**Background**

Teaching and works laboratories titrate with burettes held upright on a stand. The person at the bench has one hand on a fragile glass tube, so the other must work the holder alone. We need a double burette clamp that fixes to the stand rod and holds one or two burettes over their flasks.

**Goals**

- Hold 25, 50 and 100 ml burettes, with tubes of 12, 14 and 18 mm. A full 100 ml burette weighs 2.5 N.
- Load each burette from the front, with one hand on the clamp. The jaws open to at least 20 mm, with no more than 10 N from each finger.
- Leave the scale readable from the front.
- Locate each tube at two heights at least 80 mm apart, and parallel to the rod within 1 degree.
- Keep the two burettes at least 140 mm apart between centres, so that two flasks stand side by side.
- Hold a dry tube against a pull of 5 N along its length.

**Constraints**

- The stand rod is nominally 12 mm, and 12 to 12.7 mm as sold. Rods of 10 to 13 mm should also fit. The clamp must go on from the side, since other clamps often sit above it.
- Tightened by hand to 0.5 N m, it carries 20 N along the rod. It survives 2 N m from a strong hand.
- Stored empty, it fits a drawer tray of 260 by 130 by 65 mm.
- Mass: under 200 g, so that a light stand stays steady.
- It is used indoors at 5 to 40 °C, and is splashed and wiped with water and 70% ethanol.
- Volume: 30,000 a year. Works cost: under 6 euros, for a selling price near 25 euros.

## Design

**What the glass and the hand ask for**

A full burette weighs only 2.5 N, so strength at the glass is not the problem. The jaws must hold gently, stay upright and open with one hand. The heavy load comes from the rod screw. With the usual rule F = T/(0.2d), 2 N m on an M6 thread gives 2000/(0.2 × 6) = 1,670 N, and the routine 0.5 N m gives about 420 N.

One burette alone also tilts the clamp. Its axis lies about 83 mm from the rod, so 2.5 N makes about 0.21 N m. The seat on the rod needs length to resist that.

**Pinching instead of screwing or pulling**

A small screw clamp for each tube would need a second hand and could crush the glass. A sprung bar that slides outward would open with one hand, but the pull would tug the whole stand sideways. Two levers pinched together push against each other, so the finger forces nearly cancel.

Each end of the beam therefore gets one pivot with two levers on it. Each lever carries a jaw post and a finger tab. Giving each of the four jaws its own pivot would double the pivots and springs, and the fingers would still have to move two at once.

The tube lies parallel to the rod, between two fixed posts and the two lever posts. All the posts point forward and touch the glass from its sides, which leaves the scale open to view.

**Where the posts stand**

The fixed posts stand 100 mm apart along the rod and 72 mm either side of it. With 12 mm tubes the burette centres come about 165 mm apart, which leaves room for the flasks. At rest the levers fold against the beam's arms, and the whole measures about 230 by 112 mm, inside the tray.

The fixed posts wear waisted rubber sleeves. The waist's flanks slope at 19 degrees, so tubes of 12 to 18 mm all settle on both flanks and at one depth. The lever posts wear plain sleeves, because a second waist would fight the first over the depth.

**The spring that sets grip and finger force**

The lever's jaw post sits 51 mm from the pivot and the tab about 63 mm. Swinging both levers 41 degrees brings the tabs together and opens the jaws about 25 mm.

A torsion spring round the pivot hides inside the two hubs, out of the way of fingers and glass. It has 1.6 mm wire, a 16 mm mean coil and 4.5 turns. Its rate is 206,000 × 1.6⁴/(64 × 16 × 4.5) = 293 N mm per radian, or about 5 N mm per degree.

- **At rest:** it is wound up 25 degrees, which gives 125 N mm and 2 N at each tab.
- **Pinched:** it is wound 25 + 2 × 41 = 107 degrees, which gives 535 N mm. That is 535/63 = 8.5 N at each tab.
- **On a 14 mm tube:** each lever stands open about 17 degrees. The torque is 5 × 59 = 295 N mm on an arm of 36 mm, so each jaw presses with about 8 N.

A stiffer spring would grip better, but only 1.5 N of finger force is left under the limit. The pinched bending stress is 32 × 535/(π × 1.6³) = 1,330 MPa, or about 1,440 MPa with the factor of 1.08 for the coil's curvature. Ordinary hard-drawn wire could take a set, so a high-tensile grade such as music wire has to be specified and its fatigue life worked out.

**Two levers on one post**

The hubs face each other as two cups and enclose the spring. The inner lever stands on a shoulder of the pivot post, and the outer lever stands on the inner one. The outer arm is cranked past the lower hub, so both arms run in one plane and both jaws meet the glass at the same depth.

If the pivot screw clamped the hubs, its tightness would set the friction. Here it clamps a washer on the end of the post instead. The levers stack to 12 mm on a post 12.3 mm high and keep 0.3 mm of end play however tight the screw is. The post is 6.95 mm across, in bores of 7 mm.

A lever at rest lies against the end wall of the arm beside it. Pushed alone, it swings 50 degrees until its lug meets a pin on the body.

**Hooking onto a busy stand**

A closed ring would have to pass over the top of the rod and every clamp above. An open hook goes on from the side. Its mouth is 14 mm, once the screw tip is backed out of the way.

The thumbscrew pushes the rod into a 90 degree V that runs straight for about 23 mm. The V both centres the rod and lines the clamp up with it. The M6 thread is fine enough to lock itself and runs in 11.5 mm of tapped boss.

**One casting for nine jobs**

A pressed steel plate would need a hook, two pivots, four posts and two stop pins joined to it. A plastic body would save weight, but its hook would creep under a screw left tight. At 30,000 a year, and with a 6 euro cost aim, one die casting in aluminium A380 spreads its tool over many pieces and removes those joints. The four levers are cast in the same alloy.

Casting asks for even walls. The plate is 2 mm, the rim 1.9 mm and the ribs 1.7 mm. The block under the hook is cored from the front. Outside walls have 1.5 degrees of draft, pockets 3 and posts 1. Two side cores form the V and draw out 1.5 degrees aslant, which gives them draft and still leaves the V straight.

Only the pivots and threads are machined on the body, and only the bores on the levers. Castings are powder coated white, with running faces and threads masked.

**Rubber, knob and bought parts**

The sleeves are compression moulded in EPDM, which stands water and ethanol. Their 5 mm bores stretch over 5.6 mm posts, so they need no glue and pull off when worn.

The thumbscrew is an M6 × 22 hexagon bolt with a PP-GF30 wing knob moulded over its head. That costs less than a turned screw with a knob fixed to it. ISO 4017 lists 20 and 25 mm but not 22, so the bolt must become 25 mm long or be a special order. Two M4 × 8 pan head screws with a locking patch and two M4 washers complete the bought parts.

**Putting it together**

1. Lay the body rear upward and grease its pivot posts.
2. In a nest, set a greased spring in each inner lever.
3. Add the outer lever 25 degrees past shut, with the spring slack. Its spigot centres it in the inner lever.
4. Pinch the pair, drop it over the post and let it go against the arms. The spring stays wound by 25 degrees.
5. Fit the washer and screw.
6. Push on the eight sleeves.
7. Run the thumbscrew in from the front.

**Check against the brief**

- **Tubes of 12 to 18 mm, 20 mm opening:** met, at about 25 mm.
- **Finger force:** met by calculation, at 8.5 N at full travel.
- **Scale readable, loaded from the front:** met. Only the sides are touched.
- **Two heights 80 mm apart:** met by the locating waists, at 100 mm. The lever posts press between them, about 64 mm apart on an 18 mm tube.
- **Parallel within 1 degree:** to be tested. It allows 1.7 mm of error between the waists, but only 0.4 mm along the V.
- **Burettes 140 mm apart:** met, at about 165 mm or more.
- **5 N pull:** to be tested. The thinnest tube gets about 7 N at each of four contacts, so it needs a friction coefficient of 0.18.
- **Rods of 10 to 13 mm from the side:** met. The limit from the side is 13.5 mm.
- **20 N along the rod at 0.5 N m:** to be tested, with about 420 N of screw force behind it.
- **2 N m on the knob:** not yet shown. The hook is estimated at 150 MPa, against a yield of about 160. That 6% doesn't show that fingers spare it: the force rule counts friction under a bolt head, and this small tip has less. The force has to be reworked and the hook thickened to suit before release. Pliers would bend it.
- **Tray:** met, at 230 by 112 by 55 mm with the screw backed clear of the rod.
- **Mass:** met by estimate, at about 160 g.
- **Water and ethanol, 5 to 40 °C:** to be tested on coating and rubber.
- **Cost:** not costed. The single body casting, the plain bolt and the small amount of machining serve it, but parts, tools, coating and assembly must still be priced against the 6 euros.

Two trade-offs remain. Grip falls on thinner tubes, because the spring is less wound there. The thumbscrew has no retainer, so it comes out if it is backed right off.

design.py (build123d, millimetres) builds the pieces and their assembly, and ends with product, the parts list, where each made piece names the folder of its shop programs. Its other words: bodies: what moves as one, the first standing still; joins: how the copies of a body hold; joints: a tree, each at 0 in the pose drawn; holds_by: the pair that keeps a setting, or hand, or load; stops: copies that meet at the end of a range; springs: their two ends; order: each copy with the way it comes from, and how far; show: about six seconds of the product at work; stands: false if it is held, hung or bolted down; mounted: what a wall, door or bench holds; comes_out: pulls right out; carries: the load of its use; yearly: how many are made in a year; spec: the ratings, loads, sizes and flows of such a product.

FILE: design.py
"""Double burette clamp. X runs along the stand rod, Y along the beam, Z from the front to the rear."""
from functools import cache
from math import asin, copysign, cos, degrees, radians, sin, sqrt, tan

from build123d import *


DRAFT, CORE_DRAFT, PIN_DRAFT = 1.5, 3, 1  # outside walls, pockets, posts and ribs
EDGE, ROOT_R = 0.5, 0.8  # outside edges, inside corners

# Body
FRONT, FLOOR, SEAT, REAR = 17, 19, 22, 27  # heights of the front face, the channel floor, the ring under each hub, and the rim
TIP_FRONT, CROWN_X, FRONT_R = 21.5, 43, 1.2  # the front is crowned, and flat under the sleeves
WAIST, WAIST_R, END_R, RIM = 14.5, 28, 60, 1.9
POST_X, POST_Y, TIP_R = 50, 72, 6
FLANK_ANGLE, END_ANGLE = 26, 7.5  # the two edges of an arm
RIB, RIB_X, RIB_Y, RIB_ANGLE = 1.7, 16.7, 64.2, 50
PAD_D, MARK_D, MARK_Y, MARK_H = 8, 7.5, 16.5, 0.3  # ejector pads
PIVOT_Y, PIN_AT, PIN_D, PIN_ROOT, PIN_TOP = 59.5, 14.6, 4, 4.9, 29.5  # a stop pin stands inboard of each pivot
TIE_W = 3.6  # a web braces the pin against the ring
PIVOT_D, PIVOT_CORE, WELL_D = 6.95, 3, 18  # the milled, greased pivot post and the well round it
SHOULDER_D, SHOULDER, STOCK, LEAD_IN = 12, 20, 0.3, 0.5  # the levers stand on the post's shoulder
POST_D, POST_L = 5.6, 12.5  # posts under the sleeves
BOSS_D, BOSS_H, BOSS_CORE = 10.5, 1.5, 4.7  # round the thumbscrew

# Rod hook: a 90 degree V for laboratory stand rod 12 (12 to 12.7); it takes 10 to 13.5 from the side, and 14 over the rod's top
ROD_D = 12
HOOK_X, FLANGE = 12, 5.5  # at the root
HOOK_BACK, HOOK_SHOULDER, HOOK_TOP, LIP_Y = -18.4, -12.8, 52.5, 6.1
V_APEX, V_R, V_END, THROAT_Y, THROAT_R = 46, 2, 5.2, -7.1, 7  # past V_END the lip slopes back, to lead the rod in
SLIDE_TILT = 1.5  # the side cores draw out aslant, away from the V, so that it has draft and yet is straight
WEB_Y, WEB_RIDGE, BRIDGE_BACK, BRIDGE_FRONT = -10.3, 49.5, -16.5, 7.4
RELIEF_X, RELIEF_Y, RELIEF_W, RELIEF_L = 8.5, -1, 5.4, 12  # the bridge is cored from the front, behind the knob

# Levers, from the pivot and the arm's rear face
HUB_D, ARM_T, TAB_T, STEM_ANGLE = 22, 3.4, 7.3, 48
JAW_X, JAW_Y, JAW_D = 45.5, 23.8, 10.2
LEVER = [(6.1, -5.5, 0), (25.2, 16.2, 1.5), (51, 18.5, 5.3), (51, 29.6, 5.2), (43.4, 29.6, 1.8), (44, 47, 5),
         (54, 54.2, 0.8), (52.9, 55.8, 0.8), (40.2, 47, 9), (39.4, 25.2, 12), (22, 24, 1.2), (0.6, -0.5, 0)]  # x, y, corner radius
TAB_RAMP, CRANK_UNDER, CRANK_OVER = (50.5, 55.5), (11.8, 18), (12.8, 20)  # along the stem
CAP_H, HUB_FRONT, HUB_R, HUB_GAP, RECESS_D, RECESS_Z = 7, -4.7, 1, 0.3, 10, 5  # the hubs' painted rims run clear of each other and of the body
LUG_ANGLE, LUG_REACH, LUG_ROOT, LUG_TIP = 69.5, 15.2, 3.7, 2.4  # angle from the stop pin; half widths
CUP_D, ARBOR_D, CUP_FLOOR, CAP_ROOF = 18.8, 12.4, -3.5, 5.8  # the spring's room
BORE_D, BORE_MOUTH, FOOT_D, END_PLAY = 7, 7.6, 11, 0.3  # the inner lever's foot reaches down the well
SPIGOT_D, SPIGOT_L, SPIGOT_PLAY = 9.5, 2, 0.3  # centres the outer lever in the inner one while the pair is off its post
SLOT_W, SLOT_FLARE, SLOT_END = 2.1, 1.5, 13.8  # takes a leg of the spring
OPEN, PINCHED = 50, 41  # swing of one lever to its stop pin; of both until their tabs meet, with the jaws 25 open

# Torsion spring, left-hand, wound up by PRELOAD degrees as fitted; it presses each jaw on a 50 ml burette with 7.5 N
WIRE, COIL_D, COIL_PITCH, FULL_TURNS, LEG_R, LEG_END, LEG_LEAN, PRELOAD = 1.6, 16, 1.65, 4, 3.2, 13.2, 0.6, 25

# Sleeves
SPOOL_D, SPOOL_L, SPOOL_WAIST, SPOOL_MID, SPOOL_FLANK = 11.2, 14.5, 8.6, 8.3, 3.8  # the waist lies SPOOL_MID from the mouth
PLAIN_D, PLAIN_L, PLAIN_TIP = 10.2, 16.5, 9.4
SLEEVE_BORE, SLEEVE_CONE = 5, 0.6  # the bore is drawn unstretched

KNOB_L, KNOB_H, KNOB_HUB, KNOB_R, WING_D, NECK, KNOB_WALL = 35, 9.5, 14.5, 2, 8.6, 7, 2
STUD_D, STUD_PITCH, STUD_L, STUD_POINT, HEAD_AF, HEAD_H = 6, 1, 22, 0.6, 10, 4

# Pivot screw JIS B1111 M4 x 8, washer ISO 7089 M4
SCREW_D, SCREW_PITCH, SCREW_L, SCREW_HEAD_D, SCREW_HEAD_H = 4, 0.7, 8, 7, 2.6
WASHER_D, WASHER_BORE, WASHER_T = 9, 4.3, 0.8
TAP_DEPTH, DRILL_DEPTH = 8.5, 10.5

PIVOT_TOP, BOSS_FRONT, CRANK = REAR + RECESS_Z + END_PLAY, FRONT - BOSS_H, ARM_T + HUB_GAP
STUD_TIP, STUD_PLACE = KNOB_H - KNOB_WALL + STUD_L, Pos(Z=KNOB_H - KNOB_WALL) * Rot(180, 0, 90)
CORNERS = [(x, y) for y in (POST_Y, -POST_Y) for x in (POST_X, -POST_X)]
ENDS = [Pos(0, PIVOT_Y), Rot(Z=180) * Pos(0, PIVOT_Y)]
STEM = Plane.XZ.rotated((0, 0, STEM_ANGLE))
LUG_PLACE = Rot(Z=-90 - LUG_ANGLE)
LEG_LEAD = degrees(asin(LEG_R / (COIL_D / 2 + LEG_R)))  # from a leg to the end of the coil
LEG_KNEE = (COIL_D / 2 + LEG_R) * cos(radians(LEG_LEAD))  # where a leg's straight begins
SPRING_PLACE = Pos(Z=REAR + CUP_FLOOR + WIRE / 2) * LUG_PLACE * Rot(Z=-LEG_LEAN)
WRAP = 360 * (FULL_TURNS + 1) - 2 * (LUG_ANGLE + LEG_LEAN + LEG_LEAD)
ON_BASE = (Align.CENTER, Align.CENTER, Align.MIN)


def slope(angle):
    return tan(radians(angle))


def flipped(corners):
    return [(-u, v, r) for u, v, r in reversed(corners)]


def outline(corners, plane=Plane.XY):
    """A face through corners (u, v, radius)."""
    with BuildLine() as line:
        FilletPolyline([c[:2] for c in corners], radius=[c[2] for c in corners], close=True)
    return plane * Face(line.wire())


def drafted(face, start, end, angle):
    """A prism on a plan face, from height start to height end, that narrows on its way."""
    with BuildPart() as prism:
        extrude(Pos(Z=start) * face, abs(end - start), dir=(0, 0, end - start))
        draft(prism.faces().filter_by(lambda f: abs(f.normal_at().Z) < 0.5), Plane((0, 0, start), z_dir=(0, 0, end - start)), angle)
    return prism.part


def peg(d, start, end, angle):
    """A round post or core pin, d across at its root."""
    return drafted(Face(Wire.make_circle(d / 2)), start, end, angle)


def across(corners, plane, reach=150):
    """A side profile, drawn out both ways from its plane."""
    return Solid.extrude(Pos(-plane.z_dir * reach) * outline(corners, plane), plane.z_dir * 2 * reach)


def rim_of(part, way):
    """The edges between a part's side walls and its faces that look up (1) or down (-1)."""
    walls = part.faces().filter_by(lambda f: abs(f.normal_at().Z) < 0.2).edges()
    return [e for e in part.faces().filter_by(lambda f: way * f.normal_at().Z > 0.2).edges() if e in walls]


def body_plan():
    """The butterfly: each arm is a wedge whose edges touch the circle round its post."""
    half, middle = radians(FLANK_ANGLE - END_ANGLE) / 2, radians(FLANK_ANGLE + END_ANGLE) / 2
    x, y = POST_X + TIP_R / sin(half) * cos(middle), POST_Y + TIP_R / sin(half) * sin(middle)
    wing = [(WAIST, y - (x - WAIST) * slope(FLANK_ANGLE), WAIST_R), (x, y, TIP_R)]
    end = [*wing, (0, y - x * slope(END_ANGLE), END_R), *flipped(wing)]
    return outline(end + [(-u, -v, r) for u, v, r in end])


def bay(grow=0, start=0):
    """At one end, the room between the ribs in which the levers swing."""
    x, y, run = RIB_X + grow, RIB_Y - grow * slope(45 - RIB_ANGLE / 2), 60
    side = [(x, start, 0), (x, y, 0), (x + run / slope(RIB_ANGLE), y + run, 0)]
    return outline(side + flipped(side))


def bays():
    """The rim is lowered under the levers at both ends."""
    room = drafted(bay(start=PIVOT_Y - HUB_D / 2 - 1), REAR, SEAT, CORE_DRAFT)
    return [room, Rot(Z=180) * room]


def behind_front(depth):
    """All that lies more than depth behind the crowned front."""
    with BuildPart() as room:
        with BuildSketch(Plane.XZ):
            with BuildLine():
                ThreePointArc((-CROWN_X, TIP_FRONT), (0, FRONT), (CROWN_X, TIP_FRONT))
                Polyline((CROWN_X, TIP_FRONT), (70, TIP_FRONT), (70, 60), (-70, 60), (-70, TIP_FRONT), (-CROWN_X, TIP_FRONT))
            make_face()
        extrude(amount=100, both=True)
    return Pos(Z=depth) * room.part


def hollow(face):
    """A pocket in the rear, down to the plate."""
    with BuildPart() as room:
        add(drafted(face, REAR, FLOOR - 0.1, CORE_DRAFT))
        add(behind_front(FLOOR - FRONT), mode=Mode.INTERSECT)
        fillet(rim_of(room, -1), EDGE)
    return room.part


def throat():
    """Half of the hook's opening, as its side core leaves it."""
    mouth, lip = BRIDGE_FRONT + 1, V_APEX - V_END
    with BuildPart() as room:
        for x in (0, WAIST + 1):
            # the floor's draft dips half a millimetre into the rim
            wall, floor = THROAT_Y - x * slope(PIN_DRAFT), REAR - x * slope(SLIDE_TILT + PIN_DRAFT)
            with BuildSketch(Plane.YZ.offset(x)):
                add(outline([(wall, floor, 1.5), (mouth, floor, 0), (mouth, lip + mouth - V_END, 0), (V_END, lip, EDGE), (0, V_APEX, V_R), (wall, V_APEX + wall, THROAT_R)]))
        loft(ruled=True)
    return room.part


def relief():
    """A pocket that keeps the bridge's walls even."""
    with BuildSketch() as plan:
        SlotOverall(RELIEF_L, RELIEF_W, rotation=90)
    with BuildPart() as room:
        add(drafted(plan.face(), FRONT, REAR - 2.5, CORE_DRAFT))
        fillet(rim_of(room, 1), ROOT_R)
    return room.part


def hook():
    """Two flanges and the web between them, on a bridge that fills the channel."""
    root, lean, middle = FLOOR - 1, (HOOK_TOP - FLOOR) * slope(PIN_DRAFT), HOOK_X - FLANGE / 2
    side = [(HOOK_BACK, root, 0), (LIP_Y + 1, root, 0), (LIP_Y - 0.6, HOOK_TOP, 2.5), (HOOK_SHOULDER, HOOK_TOP, 6)]
    flange = [(HOOK_X - FLANGE, root, 0), (HOOK_X, root, 0), (HOOK_X - lean, HOOK_TOP, 0), (HOOK_X - FLANGE + lean, HOOK_TOP, 0)]
    knee = WEB_Y + 0.4
    web = [(WEB_Y, FLOOR + 0.7, 2), (WEB_Y - 1.7, root, 0), (LIP_Y + 0.4, root, 0), (LIP_Y - 0.4, WEB_RIDGE - LIP_Y, 1), (0, WEB_RIDGE, 3), (knee, WEB_RIDGE + knee, 1)]
    bridge = [(WAIST - 1, BRIDGE_FRONT, 0), (WAIST - 1, BRIDGE_BACK, 0), (middle, BRIDGE_BACK, 0), (middle, THROAT_Y, 0)]
    with BuildPart() as part:
        add(across(side, Plane.YZ))
        add(across(flange, Plane.XZ), mode=Mode.INTERSECT)
        fillet(part.faces().filter_by(lambda f: abs(f.normal_at().X) > 0.9).edges().filter_by(lambda e: e.center().Z > FLOOR), 1)
        mirror(about=Plane.YZ)
        add(across(web, Plane.YZ, middle))
        fillet(part.edges().filter_by(lambda e: abs(abs(e.center().X) - HOOK_X + FLANGE) < lean and WEB_Y - 1 < e.center().Y < 1 and root + 0.1 < e.center().Z < WEB_RIDGE), ROOT_R)
        add(drafted(outline(bridge + flipped(bridge)), root, REAR, CORE_DRAFT))
    return part.part


def stop_pin():
    with BuildPart() as pin:
        flare = [(PIN_ROOT / 2 + 1, FLOOR - 0.4, 0), (PIN_ROOT / 2, FLOOR + 0.6, 1.5)]
        revolve(outline([(0, FLOOR - 0.4, 0), *flare, (PIN_D / 2, PIN_TOP, 0.3), (0, PIN_TOP, 0)], Plane.XZ), Axis.Z)
        tie = [(TIE_W / 2, 0, 0), (TIE_W / 2, PIN_AT - HUB_D / 2 + 1, 0)]
        add(drafted(outline(tie + flipped(tie)), FLOOR - 0.2, SEAT, CORE_DRAFT))
    return pin.part


def well():
    with BuildPart() as room:
        add(peg(WELL_D, SEAT, FLOOR + 0.2, CORE_DRAFT))
        fillet(rim_of(room, -1), EDGE)
    return room.part


def pivot_blank():
    """The pivot post and its shoulder as cast, with stock for milling and a cored lead for the drill."""
    top = PIVOT_TOP + STOCK
    with BuildPart() as post:
        add(peg(SHOULDER_D, FLOOR, SHOULDER + STOCK, CORE_DRAFT))
        add(peg(PIVOT_D + 2 * STOCK + 2 * (top - FLOOR) * slope(PIN_DRAFT), FLOOR, top, PIN_DRAFT))
        fillet(post.edges().filter_by_position(Axis.Z, SHOULDER, SHOULDER + 1).sort_by(SortBy.LENGTH)[0], ROOT_R)
        add(peg(PIVOT_CORE, top, top - TAP_DEPTH, CORE_DRAFT), mode=Mode.SUBTRACT)
    return post.part


def sleeve_post(top):
    with BuildPart() as post:
        add(peg(POST_D, top, top - POST_L, PIN_DRAFT))
        fillet(post.edges().sort_by(Axis.Z)[0], 1)
    return post.part


@cache
def body_casting():
    plan = body_plan()
    with BuildSketch() as channel:
        offset(plan, -RIM)
        add(bay() + Rot(Z=180) * bay(), mode=Mode.INTERSECT)
        with Locations(*ENDS):
            Circle(HUB_D / 2, mode=Mode.SUBTRACT)
        fillet(channel.vertices().filter_by(lambda v: abs(v.X) < HUB_D / 4), 1)
    with BuildSketch() as pockets:
        offset(plan, -RIM)
        add([bay(RIB), Rot(Z=180) * bay(RIB)], mode=Mode.SUBTRACT)
        with Locations(*CORNERS):
            Circle(PAD_D / 2 + 0.3, mode=Mode.SUBTRACT)
        fillet(pockets.vertices().filter_by(lambda v: abs(v.X) > CROWN_X or abs(v.X) < RIB_X + RIB + 0.1), 1)
    with BuildPart() as body:
        add(drafted(plan, REAR, FRONT - 1, DRAFT))
        add(behind_front(0), mode=Mode.INTERSECT)
        fillet(rim_of(body, -1), FRONT_R)
        fillet(rim_of(body, 1), EDGE)
        add([hollow(face) for face in (*channel.faces(), *pockets.faces())], mode=Mode.SUBTRACT)
        add(bays(), mode=Mode.SUBTRACT)
        with Locations(*ENDS):
            add(well(), mode=Mode.SUBTRACT)
            add(pivot_blank())
            add(Pos(0, -PIN_AT) * stop_pin())
        with Locations(*CORNERS):
            add(peg(PAD_D, REAR, REAR + MARK_H, 10))
            add(sleeve_post(TIP_FRONT))
        with Locations((0, MARK_Y), (0, -MARK_Y)):
            add(peg(MARK_D, FLOOR - 0.5, FLOOR + MARK_H, 10))
        add(peg(BOSS_D, FRONT + 0.5, BOSS_FRONT, 10))
        add(hook())
        fillet(body.edges().sort_by_distance((0, BRIDGE_FRONT, FLOOR))[0], 0.45)
        add([throat(), throat().mirror(Plane.YZ)], mode=Mode.SUBTRACT)
        with Locations((RELIEF_X, RELIEF_Y), (-RELIEF_X, RELIEF_Y)):
            add(relief(), mode=Mode.SUBTRACT)
        add(peg(BOSS_CORE, BOSS_FRONT, REAR + 1, DRAFT), mode=Mode.SUBTRACT)
    return body.part


def make_body():
    r, reach, above = PIVOT_D / 2, SHOULDER_D / 2 + 1, PIVOT_TOP + 1
    milled = [(r, SHOULDER, 0), (reach, SHOULDER, 0), (reach, above, 0), (0, above, 0), (0, PIVOT_TOP, 0), (r - LEAD_IN, PIVOT_TOP, 0), (r, PIVOT_TOP - LEAD_IN, 0)]
    with BuildPart() as body:
        add(body_casting())
        for end in ENDS:
            revolve(end * outline(milled, Plane.XZ), Axis(end.position, (0, 0, 1)), mode=Mode.SUBTRACT)
        with Locations((0, 0, BOSS_FRONT)):
            Cylinder(STUD_D / 2, REAR + 1 - BOSS_FRONT, align=ON_BASE, mode=Mode.SUBTRACT)
        with Locations(*[Pos(Z=PIVOT_TOP) * end for end in ENDS]):
            Hole(SCREW_D / 2, TAP_DEPTH)
            Hole((SCREW_D - SCREW_PITCH) / 2, DRILL_DEPTH)
    return body.part


def arm_back(rise):
    """The arm's rear face along the stem; its root is cranked up by rise."""
    root = [(-90, rise, 0), (CRANK_OVER[0], rise, 3), (CRANK_OVER[1], 0, 3)] if rise else [(-90, 0, 0)]
    return [*root, (150, 0, 0)]


def arm(rise):
    """Stem, jaw post and finger tab."""
    under = [(CRANK_UNDER[1], -ARM_T, 2), (CRANK_UNDER[0], HUB_GAP, 0), (-90, HUB_GAP, 0)] if rise else [(-90, -ARM_T, 0)]
    side = [*arm_back(rise), (150, -TAB_T, 0), (TAB_RAMP[1], -TAB_T, 3), (TAB_RAMP[0], -ARM_T, 3), *under]
    with BuildPart() as part:
        add(Pos(Z=rise) * drafted(outline(LEVER), 0, -rise - TAB_T - 1, PIN_DRAFT))
        add(across(side, STEM), mode=Mode.INTERSECT)
        fillet([e for e in rim_of(part, 1) if STEM.to_local_coords(e.center()).X > 1], EDGE)
        with Locations((JAW_X, JAW_Y)):
            add(peg(JAW_D, -1, TIP_FRONT - REAR, DRAFT))
            add(sleeve_post(TIP_FRONT - REAR))
    return part.part


def hub_plan():
    """The round hub and its stop lug."""
    lug = [(CUP_D / 2 - 1, -LUG_ROOT, 0), (LUG_REACH, -LUG_TIP, HUB_R + 0.2), (LUG_REACH, LUG_TIP, HUB_R + 0.2), (CUP_D / 2 - 1, LUG_ROOT, 0)]
    with BuildSketch() as plan:
        Circle(HUB_D / 2)
        add(outline(lug))
        fillet(plan.vertices().filter_by(lambda v: abs(Vector(v).length - HUB_D / 2) < 0.01), ROOT_R)
    return LUG_PLACE * plan.face()


def cup(mouth, bottom):
    """The spring's room round its arbor, and the flared slot for its leg."""
    flank = [(COIL_D / 2, SLOT_W / 2 + SLOT_FLARE, 0), (LEG_KNEE, SLOT_W / 2, 0), (SLOT_END, SLOT_W / 2, 0.7)]
    slot = flank + [(u, -v, r) for u, v, r in reversed(flank)]
    with BuildPart() as room:
        add(peg(CUP_D, mouth, bottom, CORE_DRAFT))
        add(drafted(LUG_PLACE * outline(slot[::-1]), mouth, bottom, DRAFT))
        add(peg(ARBOR_D, bottom, mouth, DRAFT), mode=Mode.SUBTRACT)
        fillet(rim_of(room, copysign(1, bottom - mouth)), EDGE)
    return room.part


@cache
def inner_casting():
    with BuildPart() as lever:
        add(drafted(hub_plan(), 0, HUB_FRONT, DRAFT))
        fillet(rim_of(lever, 1), EDGE)
        fillet(rim_of(lever, -1), HUB_R)
        add(arm(0))
        add(peg(FOOT_D, HUB_FRONT, SHOULDER - REAR, DRAFT))
        fillet(lever.faces().filter_by_position(Axis.Z, HUB_FRONT - 0.01, HUB_FRONT + 0.01).sort_by(SortBy.AREA)[-1].inner_wires().edges(), ROOT_R)
        add(cup(0, CUP_FLOOR), mode=Mode.SUBTRACT)
        add(peg(SPIGOT_D + SPIGOT_PLAY, 0, -SPIGOT_L - SPIGOT_PLAY, CORE_DRAFT), mode=Mode.SUBTRACT)
    return lever.part


@cache
def outer_casting():
    with BuildPart() as lever:
        for end in (HUB_GAP, CAP_H):
            add(drafted(hub_plan(), CRANK - EDGE, end, DRAFT))
        fillet(rim_of(lever, 1), HUB_R)
        add(arm(CRANK))
        add(cup(HUB_GAP, CAP_ROOF), mode=Mode.SUBTRACT)
        add(peg(ARBOR_D, CAP_ROOF, 0, DRAFT))
        add(peg(SPIGOT_D, 0, -SPIGOT_L, CORE_DRAFT))
        fillet(lever.faces().sort_by_distance((0, 0, -SPIGOT_L))[0].edges(), EDGE)
        add(peg(RECESS_D, CAP_H, RECESS_Z, CORE_DRAFT), mode=Mode.SUBTRACT)
    return lever.part.mirror(Plane.YZ)


def reamed(casting, mouth):
    """The bore is countersunk at the end that goes over the post first."""
    with BuildPart() as lever:
        add(casting)
        with Locations(Pos(Z=mouth) * Rot(X=180)):
            CounterSinkHole(BORE_D / 2, BORE_MOUTH / 2, counter_sink_angle=90)
    return lever.part


def make_inner_lever():
    return reamed(inner_casting(), SHOULDER - REAR)


def make_outer_lever():
    return reamed(outer_casting(), -SPIGOT_L)


def make_spring():
    """The lower leg lies along X, with its middle at z = 0."""
    r, height = COIL_D / 2, COIL_PITCH * WRAP / 360
    with BuildLine() as leg:
        Line((LEG_END, 0), (LEG_KNEE, 0))
        JernArc((LEG_KNEE, 0), (-1, 0), LEG_R, 90 - LEG_LEAD)
    coil = Rot(Z=-LEG_LEAD) * Edge.make_helix(COIL_PITCH, height, r, lefthand=True)
    upper = Pos(Z=height) * Rot(Z=-WRAP - 2 * LEG_LEAD) * Rot(X=180) * leg.wire()
    with BuildPart() as spring:
        with BuildSketch(Plane.YZ.offset(LEG_END)):
            Circle(WIRE / 2)
        sweep(path=Wire([*leg.edges(), coil, *upper.edges()]))
    return spring.part


def sleeve(flank, length):
    """A closed rubber cap that hangs from z = 0; flank is its outside as (r, z, corner radius)."""
    bore, depth = SLEEVE_BORE / 2, POST_L + 0.3
    corners = [(bore, 0, 0), *flank, (0, -length - SLEEVE_CONE, 0), (0, -depth, 0), (bore - depth * slope(PIN_DRAFT), -depth, 0.6)]
    with BuildPart() as cap:
        revolve(outline(corners, Plane.XZ), Axis.Z)
    return cap.part


def make_waisted_sleeve():
    r = SPOOL_D / 2
    return sleeve([(r, 0, EDGE), (r, SPOOL_FLANK - SPOOL_MID, 2), (SPOOL_WAIST / 2, -SPOOL_MID, 4), (r, -SPOOL_FLANK - SPOOL_MID, 2), (r, -SPOOL_L, 1)], SPOOL_L)


def make_plain_sleeve():
    return sleeve([(PLAIN_D / 2, 0, EDGE), (PLAIN_TIP / 2, -PLAIN_L, 1)], PLAIN_L)


def make_stud():
    with BuildPart() as stud:
        with BuildSketch():
            RegularPolygon(HEAD_AF / 2, 6, major_radius=False)
        extrude(amount=HEAD_H)
        with Locations((0, 0, -STUD_L)):
            Cylinder(STUD_D / 2, STUD_L, align=ON_BASE)
        chamfer(stud.edges().sort_by(Axis.Z)[0], STUD_POINT)
    return stud.part


def make_knob():
    with BuildSketch() as plan:
        Circle(KNOB_HUB / 2)
        Rectangle(NECK, KNOB_L - WING_D)
        with GridLocations(0, KNOB_L - WING_D, 1, 2):
            Circle(WING_D / 2)
        fillet(plan.vertices().filter_by(lambda v: abs(abs(v.X) - NECK / 2) < 0.01), 5)
    with BuildSketch() as pockets:
        with GridLocations(0, (KNOB_L + KNOB_HUB) / 2 - KNOB_WALL, 1, 2):
            SlotOverall((KNOB_L - KNOB_HUB) / 2 - KNOB_WALL, WING_D - 2 * KNOB_WALL - 1, rotation=90)
    with BuildPart() as knob:
        add(drafted(plan.face(), KNOB_H, 0, PIN_DRAFT))
        fillet(rim_of(knob, -1), KNOB_R)
        add([drafted(face, KNOB_H, KNOB_WALL, PIN_DRAFT) for face in pockets.faces()], mode=Mode.SUBTRACT)
        fillet(knob.edges().filter_by_position(Axis.Z, KNOB_WALL - 0.01, KNOB_WALL + 0.01), EDGE)
        add(STUD_PLACE * make_stud(), mode=Mode.SUBTRACT)
    return knob.part


def make_pivot_screw():
    with BuildPart() as screw:
        Cylinder(SCREW_HEAD_D / 2, SCREW_HEAD_H, align=ON_BASE)
        fillet(screw.edges().sort_by(Axis.Z)[-1], 1.8)
        with Locations((0, 0, -SCREW_L)):
            Cylinder(SCREW_D / 2, SCREW_L, align=ON_BASE)
        for plane in (Plane.XZ, Plane.YZ):
            add(across([(-2.3, SCREW_HEAD_H, 0), (-0.6, 0.3, 0), (0.6, 0.3, 0), (2.3, SCREW_HEAD_H, 0)], plane, 0.45), mode=Mode.SUBTRACT)
    return screw.part


def make_washer():
    with BuildPart() as washer:
        Cylinder(WASHER_D / 2, WASHER_T, align=ON_BASE)
        Hole(WASHER_BORE / 2)
    return washer.part


if __name__ == "__main__":
    inner, outer, spring = make_inner_lever(), make_outer_lever(), make_spring()
    waisted, plain, screw, washer = make_waisted_sleeve(), make_plain_sleeve(), make_pivot_screw(), make_washer()
    assembly = Compound(children=[
        Pos() * make_body(),  # Body-1
        *[end * Pos(Z=REAR) * inner for end in ENDS],  # Inner lever
        *[end * SPRING_PLACE * spring for end in ENDS],  # Torsion spring
        *[end * Pos(Z=REAR) * outer for end in ENDS],  # Outer lever
        *[end * Pos(Z=PIVOT_TOP) * washer for end in ENDS],  # Washer
        *[end * Pos(Z=PIVOT_TOP + WASHER_T) * screw for end in ENDS],  # Pivot screw
        *[Pos(x, y, TIP_FRONT) * waisted for x, y in CORNERS],  # Waisted sleeve
        *[end * Pos(x, JAW_Y, TIP_FRONT) * plain for end in ENDS for x in (JAW_X, -JAW_X)],  # Plain sleeve
        STUD_PLACE * make_stud(),  # Stud-1
        Pos() * make_knob(),  # Wing knob-1
    ])


def spot(place, *point):
    return list((place * Pos(*point)).position)


def both(piece):
    return [f"{piece}-1", f"{piece}-2"]


# joint, lever, its sleeve, its end, and the way it opens
JAWS = [(f"{kind.lower()} {n}", f"{kind} lever-{n}", f"Plain sleeve-{2 * n - (way > 0)}", n, way) for n in (1, 2) for kind, way in (("Inner", 1), ("Outer", -1))]
SCREW_IN, SCREW_OUT = 360 * (BOSS_FRONT - KNOB_H) / STUD_PITCH, 360 * (BOSS_FRONT - STUD_TIP) / STUD_PITCH
ON_ROD = round(360 * (V_APEX - ROD_D / 2 * (1 + sqrt(2)) - STUD_TIP) / STUD_PITCH)  # the stud meets the rod
CLEAR, NIP = 360 * (REAR - STUD_TIP) / STUD_PITCH, 15  # the stud's tip is out of the throat; degrees past the rod to 500 N
ON_GLASS = 15  # swing of the levers on a 50 ml burette
TURN_KNOB = {"joint": "rod lock", "grip": "Wing knob-1", "at": [WING_D / 2, (KNOB_L - WING_D) / 2, KNOB_H - 1.5], "hold": "Body-1", "source": "worked"}
TABS = {joint.split()[0]: {"joint": joint, "grip": lever, "at": spot(ENDS[n - 1], way * 44, 45, REAR - TAB_T / 2), "hold": "Body-1", "by": [f"Torsion spring-{n}"], "source": "worked"}
        for joint, lever, cap, n, way in JAWS[2:]}
WHITE, BLUE = "#e4e4e8 paint", "#1d3fa6 rubber"

product = {
    "name": "Double burette butterfly clamp",
    "yearly": 30000,
    "pieces": {
        "Body": {"folder": "body", "material": "aluminium A380", "finish": WHITE,
                 "threads": [{"male": False, "d": STUD_D, "pitch": STUD_PITCH, "from": [0, 0, BOSS_FRONT], "to": [0, 0, REAR]}]},
        "Inner lever": {"folder": "inner_lever", "material": "aluminium A380", "finish": WHITE},
        "Outer lever": {"folder": "outer_lever", "material": "aluminium A380", "finish": WHITE},
        "Torsion spring": {"folder": "spring", "material": "spring steel", "finish": "zinc steel"},
        "Waisted sleeve": {"folder": "waisted_sleeve", "material": "rubber EPDM", "finish": BLUE},
        "Plain sleeve": {"folder": "plain_sleeve", "material": "rubber EPDM", "finish": BLUE},
        "Stud": {"bought": f"ISO4017 M{STUD_D}x{STUD_L}", "finish": "zinc steel"},
        "Wing knob": {"folder": "knob", "material": "PP-GF30", "finish": "#2b8fe8 plastic"},
        "Washer": {"bought": "ISO7089 M4", "finish": WHITE},  # bought coated white
        "Pivot screw": {"bought": "pan head screw JIS B1111 M4x8, cross recess, zinc plated, white head, locking patch", "material": "steel", "finish": WHITE, "grams": 1.3,
                        "threads": [{"male": True, "d": SCREW_D, "pitch": SCREW_PITCH, "from": [0, 0, 0], "to": [0, 0, -SCREW_L]}]},
    },
    "bodies": {"frame": ["Body-1"], **{joint: [lever, cap] for joint, lever, cap, n, way in JAWS}, "thumbscrew": ["Stud-1", "Wing knob-1"]},
    "joins": [["Wing knob-1", "Stud-1", "overmould"],
              # the sleeves are stretched over their posts
              *[[f"Waisted sleeve-{n}", "Body-1", "press"] for n in (1, 2, 3, 4)],
              *[[cap, lever, "press"] for joint, lever, cap, n, way in JAWS]],
    # a lever reaches its pin only while its partner stays back; pinched together, their tabs meet at PINCHED
    "joints": [*[{"name": joint, "type": "hinge", "on": "frame", "moves": joint, "at": spot(ENDS[n - 1], 0, 0, REAR), "axis": [0, 0, way], "range": [0, OPEN]}
                 for joint, lever, cap, n, way in JAWS],
               # the thread locks itself once the stud's tip presses the stand rod into the V; the rod is not drawn
               {"name": "rod lock", "type": "screw", "on": "frame", "moves": "thumbscrew", "at": [0, 0, FRONT], "axis": [0, 0, 1], "pitch": STUD_PITCH,
                "range": [SCREW_OUT, SCREW_IN], "comes_out": True, "holds_by": ["Stud-1", "Body-1"]}],
    "stops": [*[{"joint": joint, "at": at, "between": [lever, "Body-1"]} for joint, lever, cap, n, way in JAWS for at in (0, OPEN)],
              {"joint": "rod lock", "at": SCREW_IN, "between": ["Wing knob-1", "Body-1"]}],
    "springs": [{"copy": f"Torsion spring-{n}", "from": [f"inner {n}", spot(end * SPRING_PLACE, LEG_END, 0, 0)],
                 "to": [f"outer {n}", spot(end * SPRING_PLACE * Rot(Z=-WRAP - 2 * LEG_LEAD), LEG_END, 0, COIL_PITCH * WRAP / 360)]} for n, end in enumerate(ENDS, 1)],
    "order": [{"put": ["Body-1"]},
              # each pair of levers is put together in a nest, with its spring slack and the outer lever PRELOAD degrees past shut;
              # centred by its spigot, it is pinched as in use and dropped over the post; the winding is left out
              *[step for n in (1, 2) for step in (
                  {"group": f"levers {n}", "steps": [{"put": [f"Inner lever-{n}"]},
                                                     *[{"put": [f"{piece}-{n}"], "from": [0, 0, 1], "travel": 25} for piece in ("Torsion spring", "Outer lever")]]},
                  {"put": [f"@levers {n}"], "from": [0, 0, 1], "travel": 30})],
              *[{"put": both(piece), "from": [0, 0, 1], "travel": 30} for piece in ("Washer", "Pivot screw")],
              *[{"put": [f"{piece}-{n}" for n in (1, 2, 3, 4)], "from": [0, 0, -1], "travel": 20} for piece in ("Waisted sleeve", "Plain sleeve")],
              # the knob is moulded over the stud's head, not pushed on
              {"group": "thumbscrew", "steps": [{"put": ["Stud-1"]}, {"put": ["Wing knob-1"], "from": [0, 0, -1], "travel": 10}]},
              {"put": ["@thumbscrew"], "from": [0, 0, -1], "travel": 20}],
    "show": [{"move": {"rod lock": ON_ROD}, "seconds": 1.6},
             {"move": {"inner 2": 38, "outer 2": 38}, "seconds": 1}, {"move": {"inner 2": 0, "outer 2": 0}, "seconds": 0.8},
             {"move": {"inner 1": 38, "outer 1": 38}, "seconds": 1}, {"move": {"inner 1": 0, "outer 1": 0}, "seconds": 0.8},
             {"move": {"rod lock": 0}, "seconds": 1}],
    "stands": False,
    "mounted": ["Body-1"],  # it hangs on the stand rod, between its V and the stud's tip
    "carries": [{"on": [f"Waisted sleeve-{n}" for n in (1, 2, 3, 4)], "newtons": 20, "way": [1, 0, 0]}],
    "spec": {
        "size": [230, 112, None], "grams": 160,
        "mates": [["Body-1", "rod 12"]],
        "wetted": [], "meets": ["water", "ethanol"], "range_c": [5, 40],
        "loads": [{"joint": "rod lock", "newton_metres": 2}],  # as hard as fingers turn the knob
        "acts": [
            {"act": "back the thumbscrew off", **TURN_KNOB, "from": 0, "to": CLEAR, "by": [["Stud-1", "Body-1"]], "curve": [[0, 2], [CLEAR, 2]]},
            {"act": "hook onto the stand rod", "mate": "rod 12", "grip": "Body-1", "at": [0, -30, SEAT], "by": ["weight"], "curve": [[0, 1.6], [20, 1.6]], "source": "worked"},
            {"act": "tighten the thumbscrew on the rod", **TURN_KNOB, "from": CLEAR, "to": ON_ROD + NIP, "by": [["Stud-1", "Body-1"], "stand rod"],
             "curve": [[CLEAR, 2], [ON_ROD, 2], [ON_ROD + NIP, 600]]},
            *[{"act": f"pinch both tabs together: {name} tab", **tab, "from": 0, "to": PINCHED, "curve": [[0, 2], [PINCHED, 8.5]]} for name, tab in TABS.items()],
            # the other hand grips the burette, which is not drawn, and lays it in the waists
            {"act": "set a burette between the open jaws", "mate": "burette 50 ml", "hold": "Body-1", "at": [*CORNERS[2], TIP_FRONT - SPOOL_MID],
             "by": ["weight"], "curve": [[0, 1.5], [25, 1.5]], "source": "worked"},
            *[{"act": f"let both tabs back onto the burette: {name} tab", **tab, "from": PINCHED, "to": ON_GLASS, "curve": [[PINCHED, -8.5], [ON_GLASS, -4.4]]} for name, tab in TABS.items()],
            {"act": "loosen the thumbscrew", **TURN_KNOB, "from": ON_ROD + NIP, "to": CLEAR, "by": [["Stud-1", "Body-1"], "stand rod"],
             "curve": [[ON_ROD + NIP, 420], [ON_ROD, 2], [CLEAR, 2]]},
        ]},
}
